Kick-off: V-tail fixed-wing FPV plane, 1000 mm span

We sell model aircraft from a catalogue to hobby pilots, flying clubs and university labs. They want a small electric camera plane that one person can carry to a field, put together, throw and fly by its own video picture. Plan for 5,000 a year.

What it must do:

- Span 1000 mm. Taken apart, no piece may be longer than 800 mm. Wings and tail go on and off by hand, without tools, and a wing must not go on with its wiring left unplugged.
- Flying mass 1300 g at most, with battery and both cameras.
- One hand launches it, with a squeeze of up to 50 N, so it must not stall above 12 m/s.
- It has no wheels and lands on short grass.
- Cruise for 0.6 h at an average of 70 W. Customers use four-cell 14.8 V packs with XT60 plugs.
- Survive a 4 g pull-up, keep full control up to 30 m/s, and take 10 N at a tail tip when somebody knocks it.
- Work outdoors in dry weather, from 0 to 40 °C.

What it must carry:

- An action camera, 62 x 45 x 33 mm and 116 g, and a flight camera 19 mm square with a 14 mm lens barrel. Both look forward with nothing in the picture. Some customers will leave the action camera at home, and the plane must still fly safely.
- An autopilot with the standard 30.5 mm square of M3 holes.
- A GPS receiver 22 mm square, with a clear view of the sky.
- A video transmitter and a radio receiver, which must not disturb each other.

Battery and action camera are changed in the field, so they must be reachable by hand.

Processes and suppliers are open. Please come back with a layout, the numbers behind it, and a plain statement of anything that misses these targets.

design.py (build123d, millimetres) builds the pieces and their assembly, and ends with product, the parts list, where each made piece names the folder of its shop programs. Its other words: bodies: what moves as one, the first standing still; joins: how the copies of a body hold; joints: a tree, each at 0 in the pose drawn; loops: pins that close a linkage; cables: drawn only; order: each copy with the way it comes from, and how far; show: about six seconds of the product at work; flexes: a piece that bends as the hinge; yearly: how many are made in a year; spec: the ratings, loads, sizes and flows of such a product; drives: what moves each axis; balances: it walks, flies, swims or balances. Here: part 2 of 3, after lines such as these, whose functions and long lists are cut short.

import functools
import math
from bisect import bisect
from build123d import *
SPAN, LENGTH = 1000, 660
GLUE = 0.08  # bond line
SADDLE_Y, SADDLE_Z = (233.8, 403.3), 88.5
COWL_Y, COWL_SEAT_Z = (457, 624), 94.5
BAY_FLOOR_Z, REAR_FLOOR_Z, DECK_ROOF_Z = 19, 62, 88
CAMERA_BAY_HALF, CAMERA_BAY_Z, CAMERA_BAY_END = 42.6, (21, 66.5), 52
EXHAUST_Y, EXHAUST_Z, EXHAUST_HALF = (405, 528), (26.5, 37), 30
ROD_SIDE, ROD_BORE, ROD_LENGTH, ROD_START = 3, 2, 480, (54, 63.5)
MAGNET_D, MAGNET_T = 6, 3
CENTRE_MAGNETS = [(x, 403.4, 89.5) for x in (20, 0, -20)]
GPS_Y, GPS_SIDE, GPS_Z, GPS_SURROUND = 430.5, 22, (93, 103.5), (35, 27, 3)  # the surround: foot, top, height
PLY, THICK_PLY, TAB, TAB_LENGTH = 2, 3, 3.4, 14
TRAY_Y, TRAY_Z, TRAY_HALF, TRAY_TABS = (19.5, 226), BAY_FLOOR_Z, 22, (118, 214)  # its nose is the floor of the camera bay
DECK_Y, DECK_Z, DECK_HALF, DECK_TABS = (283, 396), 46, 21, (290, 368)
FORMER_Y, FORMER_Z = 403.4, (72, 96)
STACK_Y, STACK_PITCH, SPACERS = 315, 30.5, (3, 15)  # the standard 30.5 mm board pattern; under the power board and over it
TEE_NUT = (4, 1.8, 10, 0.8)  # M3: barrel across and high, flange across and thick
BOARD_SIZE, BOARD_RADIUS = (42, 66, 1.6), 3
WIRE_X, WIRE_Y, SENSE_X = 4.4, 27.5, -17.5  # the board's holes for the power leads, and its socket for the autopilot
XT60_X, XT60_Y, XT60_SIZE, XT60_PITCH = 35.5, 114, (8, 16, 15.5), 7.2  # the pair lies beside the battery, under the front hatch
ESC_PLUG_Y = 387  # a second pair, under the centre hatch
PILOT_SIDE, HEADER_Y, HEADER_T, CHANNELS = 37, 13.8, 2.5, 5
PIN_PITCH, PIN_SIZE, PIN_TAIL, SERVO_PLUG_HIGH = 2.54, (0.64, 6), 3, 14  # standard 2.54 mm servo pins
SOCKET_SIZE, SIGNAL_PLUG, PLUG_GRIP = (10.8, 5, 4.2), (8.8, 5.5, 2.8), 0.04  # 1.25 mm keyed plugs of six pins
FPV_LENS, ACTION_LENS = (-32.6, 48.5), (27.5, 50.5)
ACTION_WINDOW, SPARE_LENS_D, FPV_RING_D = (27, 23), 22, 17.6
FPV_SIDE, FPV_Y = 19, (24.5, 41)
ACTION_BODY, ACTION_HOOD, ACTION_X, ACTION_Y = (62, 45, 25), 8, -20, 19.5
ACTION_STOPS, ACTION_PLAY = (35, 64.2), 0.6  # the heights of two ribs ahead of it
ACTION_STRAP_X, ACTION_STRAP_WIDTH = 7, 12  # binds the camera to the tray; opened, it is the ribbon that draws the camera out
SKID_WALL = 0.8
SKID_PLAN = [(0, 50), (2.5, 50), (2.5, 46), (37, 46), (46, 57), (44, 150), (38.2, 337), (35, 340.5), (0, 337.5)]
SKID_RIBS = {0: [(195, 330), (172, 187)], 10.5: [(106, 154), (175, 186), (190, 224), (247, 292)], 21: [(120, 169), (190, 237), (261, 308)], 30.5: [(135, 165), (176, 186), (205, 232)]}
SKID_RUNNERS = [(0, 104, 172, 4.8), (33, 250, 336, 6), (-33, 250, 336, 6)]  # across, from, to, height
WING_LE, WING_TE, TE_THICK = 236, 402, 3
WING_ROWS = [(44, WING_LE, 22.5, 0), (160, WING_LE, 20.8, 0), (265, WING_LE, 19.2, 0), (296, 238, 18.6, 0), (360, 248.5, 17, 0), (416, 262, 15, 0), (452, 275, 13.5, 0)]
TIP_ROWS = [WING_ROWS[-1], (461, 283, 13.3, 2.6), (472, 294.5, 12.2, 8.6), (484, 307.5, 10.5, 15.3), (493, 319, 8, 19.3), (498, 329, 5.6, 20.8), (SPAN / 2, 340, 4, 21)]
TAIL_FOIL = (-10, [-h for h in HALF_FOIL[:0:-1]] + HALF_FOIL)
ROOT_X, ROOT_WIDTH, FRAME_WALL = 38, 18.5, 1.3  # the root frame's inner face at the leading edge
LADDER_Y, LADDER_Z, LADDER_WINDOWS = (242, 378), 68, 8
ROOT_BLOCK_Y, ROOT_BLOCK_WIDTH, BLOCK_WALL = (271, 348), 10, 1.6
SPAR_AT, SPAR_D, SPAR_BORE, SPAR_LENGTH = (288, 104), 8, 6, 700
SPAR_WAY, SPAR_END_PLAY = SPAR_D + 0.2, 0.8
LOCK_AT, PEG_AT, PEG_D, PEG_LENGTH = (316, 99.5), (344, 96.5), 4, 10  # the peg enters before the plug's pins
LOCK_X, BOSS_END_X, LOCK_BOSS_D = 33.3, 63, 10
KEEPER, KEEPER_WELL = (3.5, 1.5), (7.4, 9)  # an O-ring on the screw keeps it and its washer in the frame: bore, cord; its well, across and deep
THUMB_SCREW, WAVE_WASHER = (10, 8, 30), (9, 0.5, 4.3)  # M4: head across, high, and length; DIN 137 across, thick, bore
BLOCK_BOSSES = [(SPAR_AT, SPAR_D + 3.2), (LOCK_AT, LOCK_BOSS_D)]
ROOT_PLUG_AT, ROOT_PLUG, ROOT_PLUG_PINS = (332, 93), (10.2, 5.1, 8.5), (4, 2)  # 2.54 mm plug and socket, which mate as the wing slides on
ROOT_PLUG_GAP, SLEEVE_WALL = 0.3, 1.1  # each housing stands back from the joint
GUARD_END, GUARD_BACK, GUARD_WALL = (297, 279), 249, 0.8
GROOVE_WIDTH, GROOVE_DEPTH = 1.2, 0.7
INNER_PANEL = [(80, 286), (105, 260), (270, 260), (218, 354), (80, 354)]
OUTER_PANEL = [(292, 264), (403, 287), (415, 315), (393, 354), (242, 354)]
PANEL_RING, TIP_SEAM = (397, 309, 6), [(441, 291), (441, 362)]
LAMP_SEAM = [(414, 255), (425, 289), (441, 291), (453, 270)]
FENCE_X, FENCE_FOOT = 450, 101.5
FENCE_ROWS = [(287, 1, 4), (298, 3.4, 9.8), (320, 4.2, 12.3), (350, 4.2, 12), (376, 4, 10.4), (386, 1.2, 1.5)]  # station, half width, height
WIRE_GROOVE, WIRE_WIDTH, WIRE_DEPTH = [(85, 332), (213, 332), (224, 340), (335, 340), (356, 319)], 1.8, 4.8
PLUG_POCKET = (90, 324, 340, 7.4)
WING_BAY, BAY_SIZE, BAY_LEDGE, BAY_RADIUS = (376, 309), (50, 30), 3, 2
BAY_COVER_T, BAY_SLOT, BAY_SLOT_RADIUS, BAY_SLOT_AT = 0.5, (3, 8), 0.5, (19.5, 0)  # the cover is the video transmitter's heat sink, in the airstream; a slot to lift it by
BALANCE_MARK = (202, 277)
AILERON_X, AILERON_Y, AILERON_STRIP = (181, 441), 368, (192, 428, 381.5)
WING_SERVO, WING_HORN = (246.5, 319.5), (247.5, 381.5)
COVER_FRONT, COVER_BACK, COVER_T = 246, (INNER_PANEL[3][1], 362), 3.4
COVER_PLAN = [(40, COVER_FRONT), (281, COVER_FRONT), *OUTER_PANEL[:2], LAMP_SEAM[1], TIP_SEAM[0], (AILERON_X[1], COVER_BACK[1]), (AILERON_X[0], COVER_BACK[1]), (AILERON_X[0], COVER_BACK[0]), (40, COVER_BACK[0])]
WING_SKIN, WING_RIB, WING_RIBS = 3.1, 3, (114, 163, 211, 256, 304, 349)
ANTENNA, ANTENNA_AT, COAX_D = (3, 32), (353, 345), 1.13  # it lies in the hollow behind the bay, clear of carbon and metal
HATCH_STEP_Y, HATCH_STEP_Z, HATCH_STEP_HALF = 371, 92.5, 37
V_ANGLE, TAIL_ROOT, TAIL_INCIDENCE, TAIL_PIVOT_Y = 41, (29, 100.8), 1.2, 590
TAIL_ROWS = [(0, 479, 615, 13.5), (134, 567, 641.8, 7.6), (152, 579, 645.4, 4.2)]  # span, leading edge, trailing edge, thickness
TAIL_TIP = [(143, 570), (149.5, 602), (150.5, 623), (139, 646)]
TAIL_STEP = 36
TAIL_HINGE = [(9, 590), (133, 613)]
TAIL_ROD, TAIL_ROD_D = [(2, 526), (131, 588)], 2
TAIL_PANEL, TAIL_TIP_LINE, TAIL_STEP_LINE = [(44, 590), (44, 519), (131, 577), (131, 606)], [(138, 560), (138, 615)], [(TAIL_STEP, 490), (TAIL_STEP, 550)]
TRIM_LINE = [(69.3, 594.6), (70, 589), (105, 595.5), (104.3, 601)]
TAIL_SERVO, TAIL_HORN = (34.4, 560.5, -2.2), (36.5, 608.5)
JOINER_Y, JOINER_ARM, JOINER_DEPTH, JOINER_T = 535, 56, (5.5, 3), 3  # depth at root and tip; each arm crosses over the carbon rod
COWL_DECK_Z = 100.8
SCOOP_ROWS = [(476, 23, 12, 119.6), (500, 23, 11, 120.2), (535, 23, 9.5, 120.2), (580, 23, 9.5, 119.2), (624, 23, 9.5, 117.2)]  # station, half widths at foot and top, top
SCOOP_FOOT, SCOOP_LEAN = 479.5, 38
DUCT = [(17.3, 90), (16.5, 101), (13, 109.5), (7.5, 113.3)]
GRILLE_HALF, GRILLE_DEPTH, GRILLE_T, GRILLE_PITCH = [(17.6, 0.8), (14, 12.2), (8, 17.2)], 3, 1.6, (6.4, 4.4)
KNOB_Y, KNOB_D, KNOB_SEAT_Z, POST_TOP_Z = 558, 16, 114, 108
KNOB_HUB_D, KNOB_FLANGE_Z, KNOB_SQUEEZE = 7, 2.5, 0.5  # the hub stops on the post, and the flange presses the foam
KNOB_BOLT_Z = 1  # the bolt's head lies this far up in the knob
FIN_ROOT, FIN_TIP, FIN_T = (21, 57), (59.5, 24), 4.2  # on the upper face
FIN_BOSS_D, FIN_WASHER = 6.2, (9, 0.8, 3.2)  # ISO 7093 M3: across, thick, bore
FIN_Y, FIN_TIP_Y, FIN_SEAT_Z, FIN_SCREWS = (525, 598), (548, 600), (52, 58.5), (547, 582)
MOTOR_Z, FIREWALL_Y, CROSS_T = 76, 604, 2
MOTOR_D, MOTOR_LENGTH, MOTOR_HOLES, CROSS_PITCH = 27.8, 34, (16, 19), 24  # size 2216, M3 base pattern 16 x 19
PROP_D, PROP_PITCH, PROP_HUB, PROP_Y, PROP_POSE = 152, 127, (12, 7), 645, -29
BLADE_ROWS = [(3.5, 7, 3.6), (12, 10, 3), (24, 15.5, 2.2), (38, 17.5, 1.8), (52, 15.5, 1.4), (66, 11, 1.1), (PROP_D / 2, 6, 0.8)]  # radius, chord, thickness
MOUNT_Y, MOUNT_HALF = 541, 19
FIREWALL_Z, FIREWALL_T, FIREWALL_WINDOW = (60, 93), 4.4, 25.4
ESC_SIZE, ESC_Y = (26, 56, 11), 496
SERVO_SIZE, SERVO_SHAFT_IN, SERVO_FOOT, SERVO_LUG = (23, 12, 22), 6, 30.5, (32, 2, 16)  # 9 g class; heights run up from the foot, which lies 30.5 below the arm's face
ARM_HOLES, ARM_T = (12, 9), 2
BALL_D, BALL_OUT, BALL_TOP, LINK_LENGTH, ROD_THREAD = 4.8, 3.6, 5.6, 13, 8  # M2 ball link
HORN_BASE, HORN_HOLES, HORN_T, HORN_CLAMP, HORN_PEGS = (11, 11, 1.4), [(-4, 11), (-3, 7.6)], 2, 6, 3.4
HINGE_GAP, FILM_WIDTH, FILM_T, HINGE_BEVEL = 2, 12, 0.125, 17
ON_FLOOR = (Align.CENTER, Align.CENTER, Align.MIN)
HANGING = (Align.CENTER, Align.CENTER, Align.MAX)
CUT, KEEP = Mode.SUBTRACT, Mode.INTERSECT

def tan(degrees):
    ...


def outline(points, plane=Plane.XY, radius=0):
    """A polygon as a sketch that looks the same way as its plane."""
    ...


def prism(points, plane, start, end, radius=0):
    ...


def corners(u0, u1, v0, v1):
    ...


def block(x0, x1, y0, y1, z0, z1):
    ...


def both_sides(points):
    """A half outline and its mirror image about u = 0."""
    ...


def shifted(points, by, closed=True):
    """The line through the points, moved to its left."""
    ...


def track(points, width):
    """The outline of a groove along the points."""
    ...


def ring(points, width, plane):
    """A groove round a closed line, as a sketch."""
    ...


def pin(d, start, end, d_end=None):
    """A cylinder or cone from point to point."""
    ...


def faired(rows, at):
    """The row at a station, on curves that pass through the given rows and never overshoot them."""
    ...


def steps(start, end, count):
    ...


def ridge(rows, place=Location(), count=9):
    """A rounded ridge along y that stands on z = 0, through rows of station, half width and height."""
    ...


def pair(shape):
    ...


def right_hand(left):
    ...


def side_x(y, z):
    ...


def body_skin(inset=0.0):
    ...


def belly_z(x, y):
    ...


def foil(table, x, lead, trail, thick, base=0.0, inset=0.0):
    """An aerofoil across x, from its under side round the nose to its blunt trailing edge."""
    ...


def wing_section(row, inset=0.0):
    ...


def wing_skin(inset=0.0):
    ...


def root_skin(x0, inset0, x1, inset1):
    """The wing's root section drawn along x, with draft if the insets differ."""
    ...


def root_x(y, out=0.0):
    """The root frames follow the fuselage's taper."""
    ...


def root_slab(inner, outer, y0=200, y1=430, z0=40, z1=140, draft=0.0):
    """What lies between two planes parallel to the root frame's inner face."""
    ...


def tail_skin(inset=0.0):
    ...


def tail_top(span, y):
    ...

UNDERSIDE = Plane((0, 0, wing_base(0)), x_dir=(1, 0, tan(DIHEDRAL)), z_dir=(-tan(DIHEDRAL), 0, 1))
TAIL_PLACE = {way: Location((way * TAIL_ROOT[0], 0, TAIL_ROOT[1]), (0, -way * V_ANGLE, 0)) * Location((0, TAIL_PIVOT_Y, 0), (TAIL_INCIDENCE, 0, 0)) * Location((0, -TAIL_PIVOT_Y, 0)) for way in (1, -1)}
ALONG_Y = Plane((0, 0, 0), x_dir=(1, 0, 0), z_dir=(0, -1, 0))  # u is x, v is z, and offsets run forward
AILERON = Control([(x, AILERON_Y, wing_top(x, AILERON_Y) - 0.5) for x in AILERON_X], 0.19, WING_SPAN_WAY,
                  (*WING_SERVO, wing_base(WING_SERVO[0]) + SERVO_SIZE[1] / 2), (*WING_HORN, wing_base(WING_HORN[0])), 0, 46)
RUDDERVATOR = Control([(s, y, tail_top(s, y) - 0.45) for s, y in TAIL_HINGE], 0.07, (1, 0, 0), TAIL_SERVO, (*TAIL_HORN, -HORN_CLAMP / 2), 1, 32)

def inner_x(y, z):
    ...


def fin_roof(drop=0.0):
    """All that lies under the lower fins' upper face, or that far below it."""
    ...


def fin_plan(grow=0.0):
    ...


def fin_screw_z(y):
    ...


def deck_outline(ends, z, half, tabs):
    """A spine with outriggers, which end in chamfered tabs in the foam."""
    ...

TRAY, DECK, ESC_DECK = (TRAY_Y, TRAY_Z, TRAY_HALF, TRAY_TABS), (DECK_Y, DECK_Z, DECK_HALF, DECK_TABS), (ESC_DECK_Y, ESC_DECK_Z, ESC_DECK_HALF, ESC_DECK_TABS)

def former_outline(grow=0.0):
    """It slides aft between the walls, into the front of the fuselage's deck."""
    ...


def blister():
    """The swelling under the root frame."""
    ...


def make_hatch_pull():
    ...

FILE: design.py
def make_camera_insert():
    """Holds the flight camera beside the action camera, and lets the air pass under it."""
    x, z = FPV_LENS
    with BuildPart() as insert:
        add(block(-CAMERA_BAY_HALF + GLUE, ACTION_X - ACTION_PLAY, ACTION_Y, 46, CAMERA_BAY_Z[0], CAMERA_BAY_Z[1] - GLUE))
        add(block(-50, -10, FPV_Y[0], 50, z - FPV_SIDE / 2 - 0.05, z + FPV_SIDE / 2 + 0.05), mode=CUT)
        add(pin(14.1, (x, 15, z), (x, 30, z)), mode=CUT)
        add(block(-39, -24, 15, 50, CAMERA_BAY_Z[0] - 1, 33), mode=CUT)
    return insert.part


def skid_runner(x, y0, y1, high, inset=0.0):
    """A hollow runner that hangs under the skid."""
    rows = [(y0 + 7 * inset, 1.6 - inset * 0.9, 1.4), (y0 + 0.35 * (y1 - y0), 4 - inset, high + 1.2 - inset), (y0 + 0.7 * (y1 - y0), 4.4 - inset, high + 2 - inset), (y1 - 4 * inset, 1.8 - inset * 0.9, 1.6)]
    return ridge(rows, Location((x, 0, belly_z(x, (y0 + y1) / 2) + 0.9 + 0.3 * inset), (0, 180, 0)))


def make_belly_skid():
    with BuildPart() as skid:
        add(body_skin(-SKID_WALL - GLUE))
        extrude(outline(both_sides(SKID_PLAN), Plane.XY.offset(-5)), amount=17, mode=KEEP)
        for x, ribs in SKID_RIBS.items():
            add([ridge([(y0, 0.8, 0.5), (y0 + 3, 1.5, 1.9), (y1 - 3, 1.5, 1.9), (y1, 0.8, 0.5)], Location((way * x, 0, belly_z(x, (y0 + y1) / 2) - 0.35), (0, 180, 0)), 8)
                 for y0, y1 in ribs for way in ((1, -1) if x else (1,))])
        add([skid_runner(*row) for row in SKID_RUNNERS])
        add(body_skin(-GLUE), mode=CUT)
        add([skid_runner(*row, inset=SKID_WALL + 0.2) for row in SKID_RUNNERS], mode=CUT)
    return skid.part


def make_exhaust_grille():
    high = EXHAUST_Z[1] - EXHAUST_Z[0] - 2 * GLUE
    with BuildPart() as grille:
        with BuildSketch():
            Rectangle(2 * (EXHAUST_HALF - GLUE), high)
            with GridLocations(14.6, 0, 4, 1):
                RectangleRounded(13, high - 2.8, 0.8, mode=CUT)
        extrude(amount=2.8)
    return grille.part


def make_gps_surround():
    foot, top, high = GPS_SURROUND
    with BuildPart() as surround:
        with BuildSketch():
            RectangleRounded(foot, foot, 2)
        extrude(amount=1)
        with BuildSketch(Plane.XY.offset(1)):
            RectangleRounded(foot, foot, 2)
        with BuildSketch(Plane.XY.offset(high)):
            RectangleRounded(top, top, 1)
        loft()
        with BuildSketch():
            Rectangle(GPS_SIDE + 0.4, GPS_SIDE + 0.4)
        extrude(amount=4, mode=CUT)
    return surround.part


def make_lower_fins():
    with BuildPart() as fins:
        add(fin_roof())
        add(fin_plan(), mode=KEEP)
        add(fin_roof(FIN_T), mode=CUT)
        for y in FIN_SCREWS:
            add(pin(FIN_BOSS_D + 0.5, (0, y, 40), (0, y, 65)), mode=CUT)
            add(pin(FIN_WASHER[0] + 0.4, (0, y, 40), (0, y, fin_screw_z(y))), mode=CUT)
    return fins.part


# ================================================================ decks, former and joiner
def make_battery_tray():
    rail, back = 7, ACTION_Y + ACTION_BODY[2]
    ends = [back + 14, *(y + way * TAB_LENGTH / 2 for y in TRAY_TABS for way in (-1, 1))]
    with BuildPart() as tray:
        with BuildSketch():
            Polygon(*deck_outline(*TRAY), align=None)
            for front, rear in zip(ends[::2], ends[1::2]):
                with Locations((0, (front + rear) / 2)):
                    RectangleRounded(2 * (TRAY_HALF - rail), rear - front, 5, mode=CUT)
            with Locations((ACTION_STRAP_X, back + 3)):  # for the camera's strap
                RectangleRounded(ACTION_STRAP_WIDTH + 3, 6, 1, mode=CUT)
        extrude(amount=PLY)
    return tray.part


def make_electronics_deck():
    with BuildPart() as deck:
        with BuildSketch():
            Polygon(*deck_outline(*DECK), align=None)
            with Locations((0, STACK_Y)):
                with GridLocations(STACK_PITCH, STACK_PITCH, 2, 2):
                    Circle(TEE_NUT[0] / 2 + 0.1, mode=CUT)
                RectangleRounded(20, 38, 5, mode=CUT)
            with Locations((0, DECK_TABS[1] - 19)):
                RectangleRounded(28, 20, 5, mode=CUT)
            with Locations((0, ESC_PLUG_Y - 3)):
                with GridLocations(24, 0, 2, 1):
                    RectangleRounded(9, 14, 3, mode=CUT)
        extrude(amount=PLY)
    return deck.part


def make_controller_deck():
    with BuildPart() as deck:
        with BuildSketch():
            Polygon(*deck_outline(*ESC_DECK), align=None)
            with Locations((0, ESC_Y)):
                with GridLocations(ESC_SIZE[0] + 1, 0, 2, 1):
                    SlotOverall(8, 3, rotation=90, mode=CUT)
                with GridLocations(0, 21, 1, 2):
                    RectangleRounded(18, 10, 4, mode=CUT)
        extrude(amount=PLY)
    return deck.part


def make_former():
    with BuildPart() as former:
        with BuildSketch():
            Polygon(*former_outline(), align=None)
            with Locations(*[(x, z) for x, _, z in CENTRE_MAGNETS]):
                Circle(MAGNET_D / 2 + 0.05, mode=CUT)
            with Locations((0, FORMER_Z[0] + 7)):
                SlotOverall(44, 7, mode=CUT)
        extrude(amount=THICK_PLY)
    return former.part


def joiner_outline(grow=0.0):
    """A vee whose tapered arms lie in the middle planes of the two tail panels."""
    at = lambda span, high: tuple((TAIL_PLACE[1] * Location((span, JOINER_Y, high))).position)[::2]
    (root, tip), rise = (depth / 2 + grow for depth in JOINER_DEPTH), tan(V_ANGLE)
    foot, head = at(0, -root), at(0, root)
    low, high = COWL_SEAT_Z + 0.1 - grow, COWL_SEAT_Z + 6 + grow
    return both_sides([(foot[0] - (foot[1] - low) / rise, low), foot, at(JOINER_ARM + grow, -tip), at(JOINER_ARM + grow, tip), head, (head[0] - (head[1] - high) / rise, high)])


def make_tail_joiner():
    with BuildPart() as joiner:
        with BuildSketch():
            Polygon(*joiner_outline(), align=None)
        extrude(amount=JOINER_T)
    return joiner.part


# ================================================================ wing roots
ROOT_PLUG_X = root_x(ROOT_PLUG_AT[0], ROOT_WIDTH + 0.05)


def plug_sleeve(x0, grow0, x1, grow1):
    """The section of the root plug's housing, grown, and drawn along x."""
    (y, z), (wide, high, _) = ROOT_PLUG_AT, ROOT_PLUG
    return Solid.make_loft([outline(corners(y - wide / 2 - g, y + wide / 2 + g, z - high / 2 - g, z + high / 2 + g), Plane.YZ.offset(x)).outer_wire() for x, g in ((x0, grow0), (x1, grow1))], ruled=True)


def plug_seat(way):
    """The seat of a housing, with a shoulder and a window for its leads: way is 1 in the root block, and -1 in the frame."""
    floor = ROOT_PLUG_X + way * (ROOT_PLUG_GAP + ROOT_PLUG[2])
    return [plug_sleeve(floor, GLUE, floor - way * 11, GLUE + 0.11), plug_sleeve(floor - way, -0.6, floor + way * 12, -0.75)]


def make_left_root_frame():
    """The wing's stub, hollow toward the wing, with a ladder that runs down the fuselage wall."""
    with BuildPart() as hollow:
        add(root_skin(28, 0.45, 58, 0.15))
        add(root_slab(FRAME_WALL, 22, 200, HATCH_STEP_Y - 2, draft=-1) + root_slab(6.6, 22, HATCH_STEP_Y - 8, WING_TE - 1, draft=-1), mode=KEEP)
        for (y, z), d in ((SPAR_AT, SPAR_D + 2.8), (LOCK_AT, KEEPER_WELL[0] + 2.2), (PEG_AT, PEG_D + 2.4)):
            add(pin(d + 0.6, (28, y, z), (58, y, z), d), mode=CUT)
            extrude(outline([(28, y - 0.75), (58, y - 0.45), (58, y + 0.45), (28, y + 0.75)], Plane.XY.offset(80)), amount=40, mode=CUT)  # web
        add(plug_sleeve(28, SLEEVE_WALL + 0.4, 58, SLEEVE_WALL + 0.1), mode=CUT)
    with BuildPart() as ladder:
        with BuildSketch(Plane.YZ.offset(20)):
            Polygon(*corners(*LADDER_Y, LADDER_Z, SADDLE_Z + 1.2), align=None)
            with Locations(((LADDER_Y[0] + LADDER_Y[1]) / 2, (LADDER_Z + SADDLE_Z) / 2)):
                with GridLocations(16.5, 0, LADDER_WINDOWS, 1):
                    RectangleRounded(12, 13, 2, mode=CUT)
        extrude(amount=25)
        add(root_slab(0, FRAME_WALL), mode=KEEP)
    with BuildPart() as frame:
        add(root_skin(28, -1.15, 58, -0.8))
        add(root_slab(0, ROOT_WIDTH), mode=KEEP)
        add(ladder.part)
        add(blister())
        add(hollow.part, mode=CUT)
        rebate = lambda x, grow: outline(corners(HATCH_STEP_Y - 0.3 - grow, 420, HATCH_STEP_Z - grow, 120), Plane.YZ.offset(x)).outer_wire()
        add(Solid.make_loft([rebate(HATCH_STEP_HALF + 0.3, 0), rebate(28, 0.15)], ruled=True), mode=CUT)  # shelf for the centre hatch
        add(pin(WAVE_WASHER[0], (LOCK_X, *LOCK_AT), (root_x(LOCK_AT[0], 0.6), *LOCK_AT), WAVE_WASHER[0] + 0.1))  # seat of the thumb screw
        for at, d in ((SPAR_AT, SPAR_WAY), (LOCK_AT, 4.4), (PEG_AT, PEG_D + 0.1)):  # each bore widens toward both ends
            waist = root_x(at[0], FRAME_WALL / 2)
            add([pin(d + 0.22, (waist - 11, *at), (waist, *at), d), pin(d, (waist, *at), (waist + 22, *at), d + 0.44)], mode=CUT)
        mouth, (well, deep) = root_x(LOCK_AT[0], ROOT_WIDTH), KEEPER_WELL
        add(pin(well - 0.2, (mouth - deep, *LOCK_AT), (mouth + 1, *LOCK_AT), well), mode=CUT)
        add(plug_seat(-1), mode=CUT)
    return frame.part


def make_right_root_frame():
    return right_hand(make_left_root_frame())


def make_left_root_block():
    """Caps the wing's root: a plate between two flanges, with the spar's collar, the lock's boss, the plug's sleeve and a peg."""
    (front, rear), face = ROOT_BLOCK_Y, ROOT_WIDTH + 0.1
    out = face + ROOT_BLOCK_WIDTH
    plan = [(face, front), (out - 4, front + 0.3), (out, front + 9), (out, rear - 9), (out - 4, rear - 0.3), (face, rear)]
    at = lambda place, along: (root_x(place[0], face + along), *place)
    with BuildPart() as cap:
        add(root_skin(48, -1.5, 68, -1.25))
        extrude(outline([(root_x(y, o), y) for o, y in plan], Plane.XY.offset(70)), amount=60, mode=KEEP)
        add(root_skin(47, -0.02, 69, -0.3) & root_slab(face + BLOCK_WALL, 40), mode=CUT)
        add([pin(d + 0.3, at(place, 0.8), (BOSS_END_X, *place), d) for place, d in BLOCK_BOSSES])
        add(plug_sleeve(ROOT_PLUG_X + 0.8, SLEEVE_WALL + 0.2, BOSS_END_X - 0.3, SLEEVE_WALL + 0.1))
        add([pin(PEG_D, at(PEG_AT, 0.5), at(PEG_AT, 1.5 - PEG_LENGTH), PEG_D - 0.2), pin(PEG_D - 0.2, at(PEG_AT, 1.5 - PEG_LENGTH), at(PEG_AT, -PEG_LENGTH), PEG_D - 2)])
        add([pin(SPAR_WAY, at(SPAR_AT, 0.7), (70, *SPAR_AT), SPAR_WAY + 0.45), pin(SPAR_WAY + 2, at(SPAR_AT, -0.3), at(SPAR_AT, 0.7), SPAR_WAY)], mode=CUT)  # with a lead-in
        seat = BOSS_END_X - 6.05
        add([pin(4.2, (45, *LOCK_AT), (70, *LOCK_AT), 4.75), pin(4.3, (seat - 1.2, *LOCK_AT), (seat, *LOCK_AT), 5), pin(5, (seat, *LOCK_AT), (70, *LOCK_AT))], mode=CUT)  # M4 insert, with room for the melt
        add(plug_seat(1), mode=CUT)
    return cap.part


def make_right_root_block():
    return right_hand(make_left_root_block())


# ================================================================ wings
def cradle(at, d, end):
    """A trough along x, open above."""
    y, z = at
    with BuildPart() as trough:
        with BuildSketch(Plane.YZ.offset(40)):
            with Locations((y, z + 10)):
                SlotCenterToCenter(20, d, rotation=90)
        extrude(amount=end - 40)
    return trough.part


def root_cuts():
    """The wing's root face, and the room for the root block."""
    return [root_slab(-30, ROOT_WIDTH + 0.1), root_slab(0, ROOT_WIDTH + 0.1 + BLOCK_WALL + GLUE, ROOT_BLOCK_Y[0] - 0.2, ROOT_BLOCK_Y[1] + 0.2)]


def bay_outline(inset):
    (x, y), (long, wide) = WING_BAY, BAY_SIZE
    return corners(x - long / 2 + inset, x + long / 2 - inset, y - wide / 2 + inset, y + wide / 2 - inset)


def lifted_skin(by):
    return Location((0, 0, by)) * wing_skin()


@functools.cache
def lined_wing():
    """The wing's skin with its panel lines."""
    with BuildPart() as lines:
        for panel in (INNER_PANEL, OUTER_PANEL):
            extrude(ring(panel, GROOVE_WIDTH, UNDERSIDE.offset(4)), amount=25)
        with BuildSketch(UNDERSIDE.offset(4)):
            with Locations(PANEL_RING[:2]):
                Circle(PANEL_RING[2] + GROOVE_WIDTH / 2)
                Circle(PANEL_RING[2] - GROOVE_WIDTH / 2, mode=CUT)
        extrude(amount=25)
        add([prism(track(seam, GROOVE_WIDTH), UNDERSIDE, -3, 25) for seam in (LAMP_SEAM, TIP_SEAM)])
        add(wing_skin(GROOVE_DEPTH), mode=CUT)
        add(block(0, WING_ROWS[-1][0] - 0.7, 200, 420, 60, 140), mode=KEEP)
    return wing_skin() - lines.part


def wing_cells():
    """The hollows between the ribs. Foam stays round the spar, the servo, and what is sunk into the underside."""
    (servo_x, servo_y), (pocket_x, *pocket_y, pocket_depth) = WING_SERVO, PLUG_POCKET
    beam = SPAR_WAY / 2 + WING_RIB
    with BuildPart() as cells:
        with BuildSketch(Plane.XY.offset(85)):
            Polygon(*shifted(COVER_PLAN, WING_RIB + 0.5), align=None)
            for rib in (corners(30, BOSS_END_X + 0.3 + WING_RIB, 230, 370), corners(30, SPAR_LENGTH / 2 + SPAR_END_PLAY + WING_RIB, SPAR_AT[0] - beam, SPAR_AT[0] + beam),
                        corners(WING_RIBS[2], WING_RIBS[3], SPAR_AT[0], servo_y + 18), *(corners(x - WING_RIB / 2, x + WING_RIB / 2, 230, 370) for x in WING_RIBS)):
                Polygon(*rib, align=None, mode=CUT)
        extrude(amount=35)
        add(lifted_skin(WING_SKIN), mode=KEEP)
        add(prism(track(WIRE_GROOVE, WIRE_WIDTH + 2 * WING_RIB), UNDERSIDE, 0, WIRE_DEPTH + WING_RIB), mode=CUT)
        add(prism(corners(45, pocket_x + WING_RIB, pocket_y[0] - WING_RIB, pocket_y[1] + WING_RIB), UNDERSIDE, 0, pocket_depth + WING_RIB), mode=CUT)
        add(prism(corners(servo_x, servo_x + 28, servo_y - 5, servo_y + 5), UNDERSIDE, 0, 7), mode=CUT)
        add(prism(bay_outline(-2), UNDERSIDE, 0, BAY_COVER_T + WING_SKIN + 0.3), mode=CUT)
    return cells.part

@functools.cache
def make_left_wing():
    under = lambda x, y=0: UNDERSIDE.location * Location((x, y, 0.6), (0, 180, 0))
    servo_x, servo_y = WING_SERVO
    with BuildPart() as wing:
        add(lined_wing())
        add(prism(COVER_PLAN, Plane.XY, 98, 120) - lifted_skin(-COVER_T - GLUE), mode=CUT)  # seat of the cover
        add(wing_cells(), mode=CUT)
        add(Solid.make_loft([wing_section(row) for row in TIP_ROWS]))  # drooped tip
        add(ridge(FENCE_ROWS, Location((FENCE_X, 0, FENCE_FOOT - 2)), 12))
        add(root_cuts(), mode=CUT)
        add([cradle(SPAR_AT, SPAR_WAY, SPAR_LENGTH / 2 + SPAR_END_PLAY), *(cradle(at, d + 0.5, BOSS_END_X + 0.3) for at, d in BLOCK_BOSSES)], mode=CUT)
        add(ridge([(272, 3, 0.8), (287, 7, 4.4), (servo_y - 12.6, 8, 7)], under(servo_x + 0.5)))  # fairing ahead of the servo's arm
        add(ridge([(-7, 0.8, 0.8), (0, 2.5, 1.9), (7, 0.8, 0.8)], under(*BALANCE_MARK) * Rotation(0, 0, 90), 5))  # balance mark
        add(AILERON.room(), mode=CUT)
        add(AILERON.servo_pocket(10), mode=CUT)
        add(UNDERSIDE.location * pin(6, (servo_x + 7, servo_y, 1.5), (servo_x + 28, servo_y, -1.2), 3), mode=CUT)  # way for a driver to the arm's screw
        add(prism(track(WIRE_GROOVE, WIRE_WIDTH), UNDERSIDE, -2, WIRE_DEPTH), mode=CUT)
        add(prism(corners(servo_x - SERVO_FOOT - 3, servo_x - SERVO_FOOT + 3.5, servo_y + 2, WIRE_GROOVE[0][1] + WIRE_WIDTH / 2 + 0.2), UNDERSIDE, -2, 20), mode=CUT)  # the servo's lead
        add(prism(corners(45, *PLUG_POCKET[:3]), UNDERSIDE, -2, PLUG_POCKET[3], 3), mode=CUT)
        add([prism(bay_outline(inset), UNDERSIDE, -2, deep, BAY_RADIUS) for inset, deep in ((-0.1, BAY_COVER_T), (BAY_LEDGE, 12))], mode=CUT)
    return wing.part


def make_right_wing():
    return right_hand(make_left_wing())


def make_left_wing_cover():
    """The wing's top skin, with a rib that closes the spar's trough and a pad that seats the servo."""
    (servo_x, servo_y), (long, wide, high), (y, z) = WING_SERVO, SERVO_SIZE, SPAR_AT
    foot, rear, half = servo_x - SERVO_FOOT, servo_y + SERVO_SHAFT_IN, SPAR_WAY / 2 - GLUE
    with BuildPart() as cover:
        add(lined_wing())
        extrude(outline(shifted(COVER_PLAN, GLUE), Plane.XY.offset(98)), amount=22, mode=KEEP)
        add(lifted_skin(-COVER_T), mode=CUT)
        add(block(BOSS_END_X, SPAR_LENGTH / 2, y - half, y + half, z + SPAR_WAY / 2, z + SPAR_WAY / 2 + 3))
        add(prism(corners(foot + 2, foot + high - 2, rear - long + 2, rear - 2), UNDERSIDE, wide, 20) & lifted_skin(-COVER_T / 2))
        add([*root_cuts(), cradle(SPAR_AT, BLOCK_BOSSES[0][1] + 0.5, BOSS_END_X + 0.3)], mode=CUT)
    return cover.part


def make_right_wing_cover():
    return right_hand(make_left_wing_cover())


def make_left_aileron():
    pads, rooms = AILERON.horn_seats()
    x0, x1, y = AILERON_STRIP
    with BuildPart() as aileron:
        add(wing_skin())
        add(AILERON.blank(), mode=KEEP)
        add(AILERON.land(), mode=CUT)
        add(pads)
        add(rooms, mode=CUT)
        add(prism(corners(x0 - 0.3, x1 + 0.3, y - 0.55, y + 0.55), UNDERSIDE, -1, 3), mode=CUT)
    return aileron.part


def make_right_aileron():
    return right_hand(make_left_aileron())


def guard_plan():
    start = ROOT_WIDTH + 0.4
    return [(root_x(225, start), 225), (GUARD_END[0] + 0.3, 225), (GUARD_END[0], 238), (GUARD_END[1], GUARD_BACK), (root_x(GUARD_BACK, start), GUARD_BACK)]


def make_left_edge_guard():
    with BuildPart() as guard:
        add(wing_skin(-GUARD_WALL - GLUE))
        extrude(outline(guard_plan(), Plane.XY.offset(70)), amount=60, mode=KEEP)
        add(wing_skin(-GLUE), mode=CUT)
    return guard.part


def make_right_edge_guard():
    return right_hand(make_left_edge_guard())


def make_bay_cover():
    with BuildPart() as cover:
        with BuildSketch():
            RectangleRounded(*BAY_SIZE, BAY_RADIUS)
            with Locations(BAY_SLOT_AT):
                RectangleRounded(*BAY_SLOT, BAY_SLOT_RADIUS, mode=CUT)
        extrude(amount=BAY_COVER_T)
    return cover.part


def hinge_film(control):
    with BuildPart() as film:
        with BuildSketch():
            Rectangle(round(control.length) - 3, FILM_WIDTH)
        extrude(amount=FILM_T)
    return film.part


def make_aileron_hinge():
    return hinge_film(AILERON)


def make_ruddervator_hinge():
    return hinge_film(RUDDERVATOR)


# ================================================================ tail
def joiner_socket(start=-1.0):
    root, tip = (depth / 2 + GLUE for depth in JOINER_DEPTH)
    return prism([(start, -root), (0, -root), (JOINER_ARM + 0.5, -tip), (JOINER_ARM + 0.5, tip), (0, root), (start, root)], ALONG_Y, -JOINER_Y - GLUE, -JOINER_Y + JOINER_T + GLUE)


def joiner_slot(grow):
    """In the cowl, open below."""
    _, _, *vee, _, _ = joiner_outline(grow)
    return prism([(vee[0][0], 90), *vee, (-vee[0][0], 90)], ALONG_Y, -JOINER_Y - grow, -JOINER_Y + JOINER_T + grow)


def tail_rod_ends():
    return [(s, y, -tail_top(s, y) + TAIL_ROD_D / 2 + 0.4) for s, y in TAIL_ROD]


@functools.cache
def make_left_tail_panel():
    with BuildPart() as lines:
        extrude(ring(TAIL_PANEL, GROOVE_WIDTH, Plane.XY), amount=12, both=True)
        add([prism(track(line, GROOVE_WIDTH), Plane.XY, -12, top) for line, top in ((TRIM_LINE, 12), (TAIL_TIP_LINE, 12), (TAIL_STEP_LINE, 0))])
        add(tail_skin(GROOVE_DEPTH - 0.1), mode=CUT)
    with BuildPart() as swell:  # thicker over the servo
        add(tail_skin(-1.3))
        add(prism([(-1, 470), (TAIL_STEP, 470), (TAIL_STEP, TAIL_HINGE[0][1] - 2), (-1, TAIL_HINGE[0][1] - 9)], Plane.XY, 1.5, 15), mode=KEEP)
    first, last = map(Vector, tail_rod_ends())
    groove = Plane(first, x_dir=last - first, z_dir=(last - first).cross(Vector(0, 0, 1).cross(last - first)))
    with BuildPart() as panel:
        add(tail_skin())
        add(swell.part)
        extrude(outline([(-5, 470), (TAIL_TIP[0][0] - 4, 470), *TAIL_TIP, (-5, 650)]), amount=15, both=True, mode=KEEP)
        add(lines.part, mode=CUT)
        add(RUDDERVATOR.room(), mode=CUT)
        add(RUDDERVATOR.servo_pocket(), mode=CUT)
        add(groove.location * block(-0.3, (last - first).length + 0.3, -TAIL_ROD_D / 2 - 0.05, TAIL_ROD_D / 2 + 0.05, -6, TAIL_ROD_D / 2), mode=CUT)
        add(block(-1, 5, TAIL_SERVO[1] + 2, TAIL_SERVO[1] + 6, -10, 0.5), mode=CUT)  # the servo's lead
        add(joiner_socket(), mode=CUT)
    return panel.part


def make_right_tail_panel():
    return right_hand(make_left_tail_panel())


def make_left_ruddervator():
    pads, rooms = RUDDERVATOR.horn_seats()
    with BuildPart() as surface:
        add(tail_skin())
        add(RUDDERVATOR.blank(), mode=KEEP)
        add(RUDDERVATOR.land(), mode=CUT)
        add(pads)
        add(rooms, mode=CUT)
    return surface.part


def make_right_ruddervator():
    return right_hand(make_left_ruddervator())


MOUTH = Plane((0, SCOOP_FOOT, COWL_DECK_Z), x_dir=(1, 0, 0), z_dir=(0, -1, tan(SCOOP_LEAN)))  # the slanted front of the scoop
GRILLE = both_sides(GRILLE_HALF)


def duct(grow=0.0):
    """The air's way through the cowl, open below."""
    with BuildPart() as room:
        extrude(outline(shifted(both_sides(DUCT), -grow), ALONG_Y.offset(-SCOOP_FOOT - 1 + grow)), amount=-160)
    return room.part


def make_tail_cowl():
    front, rear = COWL_Y[0] + 0.3, COWL_Y[1]
    with BuildPart() as scoop:
        for y, foot, top, high in (faired(SCOOP_ROWS, at) for at in steps(SCOOP_ROWS[0][0], rear, 7)):
            add(outline(both_sides([(foot + 0.6, COWL_DECK_Z - 2), (foot - 4.2, high - 7), (top, high)]), ALONG_Y.offset(-y), 1.2))
        loft()
        split(bisect_by=MOUTH, keep=Keep.BOTTOM)
    _, lead, trail, thick = TAIL_ROWS[0]
    with BuildPart() as stub:  # fairing at the root of a panel
        add(Solid.extrude(Face(foil(TAIL_FOIL, 0, lead, trail, thick, inset=-1.5)), (-12, 0, 0)))
        add(block(-13, 1, 470, 630, -0.5, 12), mode=KEEP)
    with BuildPart() as cowl:
        edge = lambda y: side_x(y, COWL_SEAT_Z) - 0.6
        extrude(outline(both_sides([(edge(front) - 1.5, front), (edge(SCOOP_FOOT), SCOOP_FOOT), (edge(trail), trail), (24.5, rear)]), Plane.XY.offset(COWL_SEAT_Z)), amount=COWL_DECK_Z - COWL_SEAT_Z)
        add(pair(TAIL_PLACE[1] * stub.part))
        add(pair(TAIL_PLACE[1] * block(-GLUE / 2, 20, 440, 640, -20, 20)), mode=CUT)
        add(block(-50, 50, 440, 640, 80, COWL_SEAT_Z), mode=CUT)
        add(scoop.part)
        extrude(outline([(COWL_Y[0] - 7, 83), (COWL_Y[0] - 7, DECK_ROOF_Z - 0.1), (COWL_Y[0] + 1.5, DECK_ROOF_Z - 0.1), (COWL_Y[0] + 1.5, 96), (COWL_Y[0] + 14, 96), (COWL_Y[0] + 9, 83)], Plane.YZ), amount=inner_x(COWL_Y[0] + 24, COWL_SEAT_Z), both=True)  # tongue, from wall to wall
        add(duct() - pin(14, (0, KNOB_Y, POST_TOP_Z + 0.8), (0, KNOB_Y, 125)), mode=CUT)
        add(prism(shifted(GRILLE, -GLUE), MOUTH, -GRILLE_DEPTH, 2), mode=CUT)
        add(prism(both_sides([(19, front + 7), (15, SCOOP_FOOT + 2)]), Plane.XY, COWL_DECK_Z - 1.8, COWL_DECK_Z + 0.6), mode=CUT)  # shallow recess ahead of the mouth
        add([pin(d, (0, KNOB_Y, z), (0, KNOB_Y, 125)) for d, z in ((KNOB_HUB_D + 0.4, 100), (10, KNOB_SEAT_Z - 0.5), (KNOB_D + 1, KNOB_SEAT_Z + KNOB_FLANGE_Z + KNOB_SQUEEZE))], mode=CUT)
        add(joiner_slot(GLUE), mode=CUT)
        add(block(-40, 40, TAIL_SERVO[1] + 2, TAIL_SERVO[1] + 6, 90, COWL_DECK_Z), mode=CUT)  # the servos' leads
    return cowl.part


def make_intake_grille():
    across, up = GRILLE_PITCH
    with BuildSketch() as holes:
        with Locations(*[(across * (i + j % 2 / 2), up * j + 0.4) for i in range(-3, 4) for j in range(5)]):
            Polygon((-2.45, 0), (0, -3.35), (2.45, 0), (0, 3.35), align=None)
        Polygon(*shifted(GRILLE, 1.5), align=None, mode=KEEP)
    with BuildPart() as grille:
        extrude(outline(GRILLE), amount=GRILLE_T)
        extrude([face for face in holes.faces() if face.area > 4], amount=GRILLE_T, dir=(0, 0, 1), mode=CUT)
    return grille.part


def make_tail_knob():
    with BuildPart() as knob:
        with BuildSketch(Plane.XZ):
            foot, hub = POST_TOP_Z - KNOB_SEAT_Z, KNOB_HUB_D / 2
            Polygon((0, foot), (hub - 0.2, foot), (hub, 0), (4.6, 0), (4.8, KNOB_FLANGE_Z), (KNOB_D / 2, KNOB_FLANGE_Z), (KNOB_D / 2, 4.6), (0, 4.9), align=None)
        revolve(axis=Axis.Z)
        with BuildSketch(Plane.XY.offset(4.2)):
            SlotOverall(KNOB_D - 2, 2.6, rotation=90)
        extrude(amount=5, taper=4)
        add(Location((0, 0, KNOB_BOLT_Z)) * make_knob_bolt(), mode=CUT)
    return knob.part


# ================================================================ motor mount, horns and pushrods
CROSS_HOLES = [(u * CROSS_PITCH / 2, v * CROSS_PITCH / 2) for u in (1, -1) for v in (1, -1)]
BASE_HOLES = [(r / 2 * math.cos(math.radians(a)), r / 2 * math.sin(math.radians(a))) for r, a in zip(MOTOR_HOLES * 2, (0, 90, 180, 270))]


def firewall_bores():
    return [pin(d, (x, FIREWALL_Y + 1, MOTOR_Z + z), (x, FIREWALL_Y - FIREWALL_T - 0.3, MOTOR_Z + z)) for (x, z), d in (*((at, 4) for at in CROSS_HOLES), ((0, 0), FIREWALL_WINDOW))]


def make_motor_mount():
    """A floor with two rails, the firewall, the post for the tail's knob and two bosses for the lower fins."""
    floor, top, (foot, head) = REAR_FLOOR_Z, REAR_FLOOR_Z + 2, FIREWALL_Z
    wall = lambda z, inset: outline(corners(-MOUNT_HALF - 3 + inset, MOUNT_HALF + 3 - inset, FIREWALL_Y - FIREWALL_T + inset, FIREWALL_Y), Plane.XY.offset(z))
    with BuildPart() as mount:
        with BuildSketch(Plane.XY.offset(floor)):
            Polygon(*both_sides([(9, MOUNT_Y), (MOUNT_HALF, MOUNT_Y + 14), (MOUNT_HALF, FIREWALL_Y - 2)]), align=None)
            with Locations((0, 581)):
                with GridLocations(20, 0, 2, 1):
                    RectangleRounded(10, 28, 3, mode=CUT)
        extrude(amount=top - floor)
        extrude(wall(foot, 0), amount=floor + 1 - foot)
        loft([wall(floor + 1, 0), wall(head, 0.35)])
        rail = [(MOUNT_Y + 16, top - 1), (MOUNT_Y + 16, top + 2), (FIREWALL_Y - 8, head - 4), (FIREWALL_Y - 2, head - 4), (FIREWALL_Y - 2, top - 1)]
        blade = [(MOUNT_HALF - 2.4, top - 1), (MOUNT_HALF - 0.2, top - 1), (MOUNT_HALF - 0.6, head), (MOUNT_HALF - 2, head)]
        add(pair(prism(rail, Plane.YZ, 0, 30) & prism(blade, ALONG_Y, -FIREWALL_Y, -MOUNT_Y)))
        add(pin(13, (0, KNOB_Y, top - 1), (0, KNOB_Y, POST_TOP_Z), 8.6))
        add([pin(9.4, (0, KNOB_Y, floor - 1), (0, KNOB_Y, POST_TOP_Z - 6), 5.6), pin(4, (0, KNOB_Y, POST_TOP_Z - 7), (0, KNOB_Y, POST_TOP_Z + 1))], mode=CUT)
        for y in FIN_SCREWS:
            add(pin(FIN_BOSS_D + 0.4, (0, y, floor + 1), (0, y, fin_screw_z(y)), FIN_BOSS_D))
            add(pin(2.6, (0, y, 45), (0, y, top + 1), 2.2), mode=CUT)
        add(firewall_bores(), mode=CUT)
    return mount.part


def make_motor_cross():
    with BuildPart() as cross:
        with BuildSketch():
            Circle(13)
            for turn in (45, -45):
                SlotCenterToCenter(CROSS_PITCH * math.sqrt(2), 7.4, rotation=turn)
            Circle(4, mode=CUT)
            with Locations(*CROSS_HOLES, *BASE_HOLES):
                Circle(1.7, mode=CUT)
        extrude(amount=CROSS_T)
    return cross.part


def make_horn():
    (long, wide, thick), (u, v) = HORN_BASE, HORN_HOLES[0]
    with BuildPart() as horn:
        with BuildSketch(Plane.XZ):
            with Locations((0, thick / 2)):
                Rectangle(long, thick)
        extrude(amount=wide / 2, both=True, taper=0.7)
        with BuildSketch(Plane.XZ) as blade:
            Polygon((-long / 2 + 0.4, 1), (long / 2 - 0.6, 1), (u + 2.2, v + 2.6), (u - 3, v + 2.6), align=None)
            fillet(blade.vertices().group_by(Axis.Y)[-1], 2.2)
            with Locations(*HORN_HOLES):
                Circle(1.05, mode=CUT)
        extrude(amount=HORN_T / 2, both=True)
        tip = -HORN_CLAMP - thick
        with GridLocations(2 * HORN_PEGS, 0, 2, 1):
            add([pin(2, (0, 0, 0.5), (0, 0, tip + 0.4), 1.8), pin(1.8, (0, 0, tip + 0.4), (0, 0, tip), 1.2)])
    return horn.part


def make_horn_backplate():
    long, wide, thick = HORN_BASE
    with BuildPart() as plate:
        with BuildSketch():
            RectangleRounded(long, wide, 1)
            with GridLocations(2 * HORN_PEGS, 0, 2, 1):
                Circle(0.95, mode=CUT)
        extrude(amount=thick)
    return plate.part


def round_bar(d, length, bore=0.0):
    with BuildPart() as bar:
        with BuildSketch():
            Circle(d / 2)
            if bore:
                Circle(bore / 2, mode=CUT)
        extrude(amount=length)
    return bar.part


def make_aileron_pushrod():
    return round_bar(2, AILERON.rod_length)


def make_tail_pushrod():
    return round_bar(2, RUDDERVATOR.rod_length)


def make_power_board():
    with BuildPart() as board:
        with BuildSketch():
            RectangleRounded(*BOARD_SIZE[:2], BOARD_RADIUS)
            with GridLocations(STACK_PITCH, STACK_PITCH, 2, 2):
                Circle(1.6, mode=CUT)
            with GridLocations(2 * WIRE_X, 2 * WIRE_Y, 2, 2):
                Circle(1.5, mode=CUT)
        extrude(amount=BOARD_SIZE[2])
    return board.part


def make_knob_bolt():
    with BuildPart() as bolt:
        with BuildSketch():
            RegularPolygon(5.5 / 2, 6, major_radius=False)
        extrude(amount=2)
        Cylinder(1.5, 12, align=HANGING)
    return bolt.part


# ================================================================ bought: carbon and fasteners
def make_spar():
    with BuildPart() as spar:
        add(round_bar(SPAR_D, SPAR_LENGTH, SPAR_BORE))
        chamfer(spar.edges().filter_by(GeomType.CIRCLE).group_by(SortBy.RADIUS)[-1], 0.6)
    return spar.part


def box_of(x, y, z, radius=0.0):
    with BuildPart() as part:
        Box(x, y, z, align=ON_FLOOR)
        if radius:
            fillet(part.edges(), radius)
    return part.part


def make_fuselage_rod():
    with BuildPart() as rod:
        with BuildSketch():
            Rectangle(ROD_SIDE, ROD_SIDE)
            Circle(ROD_BORE / 2, mode=CUT)
        extrude(amount=ROD_LENGTH)
    return rod.part


def make_aileron_strip():
    return box_of(AILERON_STRIP[1] - AILERON_STRIP[0], 1, 3)


def make_tail_rod():
    first, last = map(Vector, tail_rod_ends())
    return round_bar(TAIL_ROD_D, (last - first).length)


def make_magnet():
    with BuildPart() as magnet:
        Cylinder(MAGNET_D / 2, MAGNET_T, align=ON_FLOOR)
        chamfer(magnet.edges().filter_by(GeomType.CIRCLE), 0.15)
    return magnet.part


def screw(d, length, head_d, head_h, rounding, pointed=False):
    with BuildPart() as part:
        Cylinder(head_d / 2, head_h, align=ON_FLOOR)
        fillet(part.edges().sort_by(Axis.Z)[-1], rounding)
        with BuildSketch(Plane.XZ):
            Polygon((0, 0), (d / 2, 0), (d / 2, -length + (0.8 if pointed else 0.12) * d), ((0.1 if pointed else 0.38) * d, -length), (0, -length), align=None)
        revolve(axis=Axis.Z)
        with BuildSketch(Plane.XY.offset(head_h)):
            RegularPolygon(d * 0.36, 6)
        extrude(amount=-head_h * 0.55, mode=CUT)
    return part.part


def nut(d, flats, high, collar=0.0):
    with BuildPart() as part:
        with BuildSketch():
            RegularPolygon(flats / 2, 6, major_radius=False)
        extrude(amount=high)
        if collar:
            with Locations((0, 0, high)):
                Cone(flats * 0.47, flats * 0.4, collar, align=ON_FLOOR)
        Cylinder(d / 2, 4 * high, mode=CUT)
    return part.part


def threaded_insert(d, length):
    with BuildPart() as part:
        Cylinder(d / 2 + 0.5, length, align=HANGING)
        Cylinder(d / 2, length, align=HANGING, mode=CUT)
    return part.part


def make_tee_nut():
    barrel, high, flange, thick = TEE_NUT
    with BuildPart() as part:
        Cylinder(flange / 2, thick, align=HANGING)
        Cylinder(barrel / 2, high, align=ON_FLOOR)
        Cylinder(1.5, 4 * high, mode=CUT)
    return part.part


def make_screw_keeper():
    bore, cord = KEEPER
    with BuildPart() as keeper:
        Torus((bore + cord) / 2, cord / 2)
    return keeper.part


def make_thumb_screw():
    head_d, head_h, length = THUMB_SCREW
    with BuildPart() as part:
        with BuildSketch():
            Circle(head_d / 2)
            with PolarLocations(head_d / 2 + 0.3, 12):
                Circle(0.8, mode=CUT)
        extrude(amount=head_h)
        Cylinder(2, length, align=HANGING)
    return part.part


def band(wide, low, high, width, thick):
    """A strap or tie, closed round a bundle of that width and height."""
    with BuildPart() as part:
        with BuildSketch(Plane.XZ):
            with Locations((0, (low + high) / 2)):
                RectangleRounded(wide + 2 * thick, high - low + 2 * thick, thick + 0.05)
                Rectangle(wide, high - low, mode=CUT)
        extrude(amount=width / 2, both=True)
    return part.part


# ================================================================ bought: drives
def make_servo_case():
    (long, wide, high), (lugs, lug_t, lug_at) = SERVO_SIZE, SERVO_LUG
    middle = SERVO_SHAFT_IN - long / 2
    with BuildPart() as case:
        with Locations((middle, 0, -SERVO_FOOT)):
            Box(long, wide, high, align=ON_FLOOR)
        with BuildSketch(Plane.XY.offset(lug_at - SERVO_FOOT)):
            with Locations((middle, 0)):
                Rectangle(lugs, wide)
                with GridLocations(28, 0, 2, 1):
                    Circle(1, mode=CUT)
        extrude(amount=lug_t)
        with BuildSketch(Plane.XY.offset(high - SERVO_FOOT)):
            Circle(5.7)
            with Locations((-6.5, 0)):
                Circle(2.8)
        extrude(amount=4.3)
        with Locations((0, 0, -12)):
            Cylinder(2.45, 10, align=ON_FLOOR, mode=CUT)
    return case.part


def make_servo_output():
    with BuildPart() as output:
        with BuildSketch(Plane.XY.offset(-ARM_T)):
            with BuildLine():
                CenterArc((0, 0), 3.5, 0, 360)
                CenterArc((ARM_HOLES[0], 0), 2.4, 0, 360)
            make_hull()
            with Locations(*[(r, 0) for r in ARM_HOLES]):
                Circle(1.05, mode=CUT)
        extrude(amount=ARM_T)
        Cylinder(3.4, 4, align=HANGING)
        Cylinder(2.4, 11.9, align=HANGING)
        Cylinder(2, 1.2, align=ON_FLOOR)
    return output.part


def make_link_ball():
    with BuildPart() as ball:
        with Locations((0, 0, BALL_OUT)):
            Sphere(BALL_D / 2)
        Cone(2.2, 1.45, BALL_OUT - 1.7, align=ON_FLOOR)
        Cylinder(1.35, BALL_TOP, align=ON_FLOOR)
        Cylinder(5, BALL_TOP, align=ON_FLOOR, mode=KEEP)
        Cylinder(1.02, BALL_TOP, align=ON_FLOOR, mode=CUT)
    return ball.part


def make_ball_link():
    with BuildPart() as link:
        Cylinder(3.5, 2.2)
        add(pin(2.2, (2.8, 0, 0), (5.5, 0, 0), 3.8))
        add(pin(3.8, (5.5, 0, 0), (LINK_LENGTH, 0, 0)))
        Sphere(BALL_D / 2 + 0.03, mode=CUT)
        add(pin(2, (4.6, 0, 0), (LINK_LENGTH, 0, 0)), mode=CUT)
    return link.part


def make_motor_stator():
    with BuildPart() as stator:
        with BuildSketch(Plane.XZ):
            Polygon((1.65, 0), (12, 0), (MOTOR_D / 2, 3), (MOTOR_D / 2, 6), (5, 6), (5, 28), (1.65, 28), align=None)
        revolve(axis=Axis.Z)
        with BuildSketch(Plane.XY.offset(9.5)):  # 22 x 16 stack with twelve wound teeth
            Circle(11)
            with PolarLocations(9.5, 12):
                Rectangle(5, 1.2, mode=CUT)
            Circle(4, mode=CUT)
        extrude(amount=16)
        with Locations(*BASE_HOLES):
            Cylinder(1.5, 5.5, align=ON_FLOOR, mode=CUT)
    return stator.part


PROP_SEAT = PROP_Y - FIREWALL_Y - CROSS_T
SHAFT_END = LENGTH - FIREWALL_Y - CROSS_T


def make_motor_rotor():
    with BuildPart() as rotor:
        with BuildSketch(Plane.XZ):
            Polygon((0, 0.2), (1.6, 0.2), (1.6, 28.1), (5, 28.1), (5, 30.5), (11.3, 30.5), (11.3, 6.6), (MOTOR_D / 2, 6.6), (MOTOR_D / 2, MOTOR_LENGTH - 2), (12, MOTOR_LENGTH), (6, MOTOR_LENGTH),
                    (6, PROP_SEAT), (2.5, PROP_SEAT), (2.5, SHAFT_END), (0, SHAFT_END), align=None)
        revolve(axis=Axis.Z)
        with Locations((0, 0, 30)), PolarLocations(8.8, 6):
            Cylinder(2.1, 5, align=ON_FLOOR, mode=CUT)
    return rotor.part


def make_propeller():
    hub_d, hub_t = PROP_HUB
    sections = []
    for radius, chord, thick in BLADE_ROWS:
        angle = min(math.degrees(math.atan(PROP_PITCH / (2 * math.pi * radius))), 30 + radius * 0.4)
        nose, heel = (0, -chord / 2, thick / 2), (0, chord / 2, thick / 2)
        back = Edge.make_bezier(nose, (0, -0.48 * chord, -thick * 5 / 6), (0, 0.2 * chord, -thick * 5 / 6), heel)  # the convex face looks forward
        sections.append(Location((radius, 0, hub_t / 2), (angle, 0, 0)) * Wire([back, Edge.make_line(heel, nose)]))
    with BuildPart() as propeller:
        Cylinder(hub_d / 2, hub_t, align=ON_FLOOR)
        with PolarLocations(0, 2):
            add(Solid.make_loft(sections))
        Cylinder(2.5, 4 * hub_t, mode=CUT)
    return propeller.part


# ================================================================ bought: electrics
def make_speed_controller():
    wide, long, high = ESC_SIZE
    with BuildPart() as controller:
        with Locations((0, 6, 0)):
            add(box_of(wide, long - 12, high, 2))
        for x in (-6, 6):  # capacitors
            add(pin(8, (x, -long / 2, high / 2), (x, 0, high / 2)))
    return controller.part


PILOT_SOCKETS = [Location((-5.5, -PILOT_SIDE / 2, 3.7)),  # camera; GPS and power board; video transmitter and radio receiver
                 *(Location((way * PILOT_SIDE / 2, y, 3.7), way * 90) for y in (-5.8, 5.8) for way in (1, -1))]


def make_servo_plug():
    with BuildPart() as plug:
        Box(PIN_PITCH, 3 * PIN_PITCH, SERVO_PLUG_HIGH, align=ON_FLOOR)
        with GridLocations(0, PIN_PITCH, 1, 3):
            Box(PIN_SIZE[0] - PLUG_GRIP, PIN_SIZE[0] - PLUG_GRIP, PIN_SIZE[1] + 1, align=ON_FLOOR, mode=CUT)
    return plug.part


def root_connector(pins):
    """The wing's plug with its pins, or the frame's socket; the face that mates looks along z."""
    side, long = PIN_SIZE
    with BuildPart() as housing:
        Box(*ROOT_PLUG, align=HANGING)
        with GridLocations(PIN_PITCH, PIN_PITCH, *ROOT_PLUG_PINS):
            if pins:
                Box(side, side, long, align=ON_FLOOR)
            else:
                Box(side + 0.3, side + 0.3, long + 1, align=HANGING, mode=CUT)
    return housing.part


def make_signal_plug(less=0.0):
    wide, long, high = SIGNAL_PLUG
    with BuildPart() as plug:
        with Locations((0, long / 2 - 2, 0)):
            Box(wide - less, long, high - less)
            with Locations((0, 0, high / 2)):
                Box(2, long, 0.6)  # key
    return plug.part


def make_autopilot():
    with BuildPart() as pilot:
        with BuildSketch():
            RectangleRounded(PILOT_SIDE, PILOT_SIDE, 3)
            with GridLocations(STACK_PITCH, STACK_PITCH, 2, 2):
                Circle(1.6, mode=CUT)
        extrude(amount=1.6)
        add([block(-5, 5, -6, 4, 1, 3), block(7, 10, -3, 0, 1, 2.6), block(-11, -7, -3, 0, 1, 2.6)])  # processor, gyro, barometer
        with Locations((0, HEADER_Y, 1.6)):
            Box(CHANNELS * PIN_PITCH, 3 * PIN_PITCH, HEADER_T, align=ON_FLOOR)
            with Locations((0, 0, -PIN_TAIL)), GridLocations(PIN_PITCH, PIN_PITCH, CHANNELS, 3):
                Box(PIN_SIZE[0], PIN_SIZE[0], PIN_TAIL + HEADER_T + PIN_SIZE[1], align=ON_FLOOR)
        with Locations(*PILOT_SOCKETS):
            Box(*SOCKET_SIZE, align=(Align.CENTER, Align.MIN, Align.CENTER))
            add(make_signal_plug(PLUG_GRIP), mode=CUT)
    return pilot.part


def make_flight_camera():
    with BuildPart() as camera:
        Box(FPV_SIDE, FPV_SIDE, FPV_Y[1] - FPV_Y[0], align=HANGING)
        Cylinder(7, 13, align=ON_FLOOR)
        with Locations((0, 0, 12)):
            Cylinder(5.6, 1, align=ON_FLOOR, mode=CUT)
    return camera.part


def make_flight_lens():
    with BuildPart() as lens:
        Cylinder(5.6, 1.6, align=ON_FLOOR)
        fillet(lens.edges().sort_by(Axis.Z)[-1], 0.9)
    return lens.part


def make_action_camera():
    wide, high, deep = ACTION_BODY
    with BuildPart() as camera:
        with BuildSketch():
            with Locations((ACTION_X + wide / 2 - ACTION_LENS[0], CAMERA_BAY_Z[0] + high / 2 - ACTION_LENS[1])):
                RectangleRounded(wide, high, 5)
        extrude(amount=-deep)
        with BuildSketch():
            RectangleRounded(*ACTION_WINDOW, 2.8)
        extrude(amount=ACTION_HOOD)
        with Locations((0, 0, ACTION_HOOD - 0.8)):
            add(make_action_lens(), mode=CUT)
    return camera.part


def make_action_lens():
    with BuildPart() as lens:
        with BuildSketch():
            RectangleRounded(ACTION_WINDOW[0] - 2, ACTION_WINDOW[1] - 2, 1.8)
        extrude(amount=1)
    return lens.part


def make_battery_plug():
    with BuildPart() as plug:
        wide, long, high = XT60_SIZE
        with BuildSketch(Plane.XZ):
            Polygon(*both_sides([(wide / 2, 0), (wide / 2, high - 2.5), (wide / 2 - 2.5, high)]), align=None)  # XT60, keyed by its bevels
        extrude(amount=long)
    return plug.part


BOARD_Z = DECK_Z + PLY + SPACERS[0]
PILOT_Z = BOARD_Z + BOARD_SIZE[2] + SPACERS[1]
STACK = [(u * STACK_PITCH / 2, STACK_Y + v * STACK_PITCH / 2) for u in (1, -1) for v in (1, -1)]
SIDES = (1, -1)
PILOT_PLACE = Location((0, STACK_Y, PILOT_Z))
HEADER_Z = PILOT_Z + 1.6 + HEADER_T
SERVO_PLUGS = [((k - CHANNELS // 2) * PIN_PITCH, STACK_Y + HEADER_Y, HEADER_Z) for k in range(CHANNELS)]


def facing(at, z_dir, x_dir=None):
    return Plane(at, x_dir=x_dir, z_dir=z_dir).location


def in_wing(way, x, y, depth):
    """A point at a depth above the wing's underside."""
    p = UNDERSIDE.from_local_coords((x, y, depth))
    return (way * p.X, p.Y, p.Z)


def under_wing(way, x, y, depth):
    up = UNDERSIDE.z_dir
    return facing(in_wing(way, x, y, depth), (way * up.X, 0, up.Z), (way * up.Z, 0, -up.X))


def in_tail(way, span, y, high):
    return tuple((TAIL_PLACE[way] * Location((way * span, y, high))).position)


def tail_rod_place(way):
    first, last = (Vector(in_tail(way, *end)) for end in tail_rod_ends())
    return facing(first, last - first)


AFT, FORE, UP, DOWN = (0, 1, 0), (0, -1, 0), (0, 0, 1), (0, 0, -1)
ON_CROSS = lambda x, y, along, way=AFT: facing((x, FIREWALL_Y + along, MOTOR_Z - y), way, (1, 0, 0))
XT60_Z = TRAY_Z + PLY + XT60_SIZE[0] / 2
ON_TRAY = lambda y: Location((XT60_X - XT60_SIZE[2] / 2, y, XT60_Z), (0, 90, 0))
ESC_PLUG_Z = DECK_Z + PLY + XT60_SIZE[0] / 2
ON_DECK = lambda y: Location((-XT60_SIZE[2] / 2, y, ESC_PLUG_Z), (0, 90, 0))
AT_ROOT = lambda way, side: facing((way * (ROOT_PLUG_X + side * ROOT_PLUG_GAP), *ROOT_PLUG_AT), (-way * side, 0, 0), AFT)
ANTENNA_DEPTH = WING_SKIN + ANTENNA[0] / 2
ON_SHAFT = lambda y: facing((0, y, MOTOR_Z), AFT, (math.sin(math.radians(PROP_POSE)), 0, math.cos(math.radians(PROP_POSE))))

if __name__ == "__main__":
    magnet, pull, plug = make_magnet(), make_hatch_pull(), make_battery_plug()
    link_screw, link_nut, motor_screw, small_insert = screw(2, 10, 3.8, 2, 0.2), nut(2, 4, 1.6), screw(3, 6, 5.7, 1.65, 1.35), threaded_insert(3, 4)
    case, output, ball, link, horn, backplate = make_servo_case(), make_servo_output(), make_link_ball(), make_ball_link(), make_horn(), make_horn_backplate()
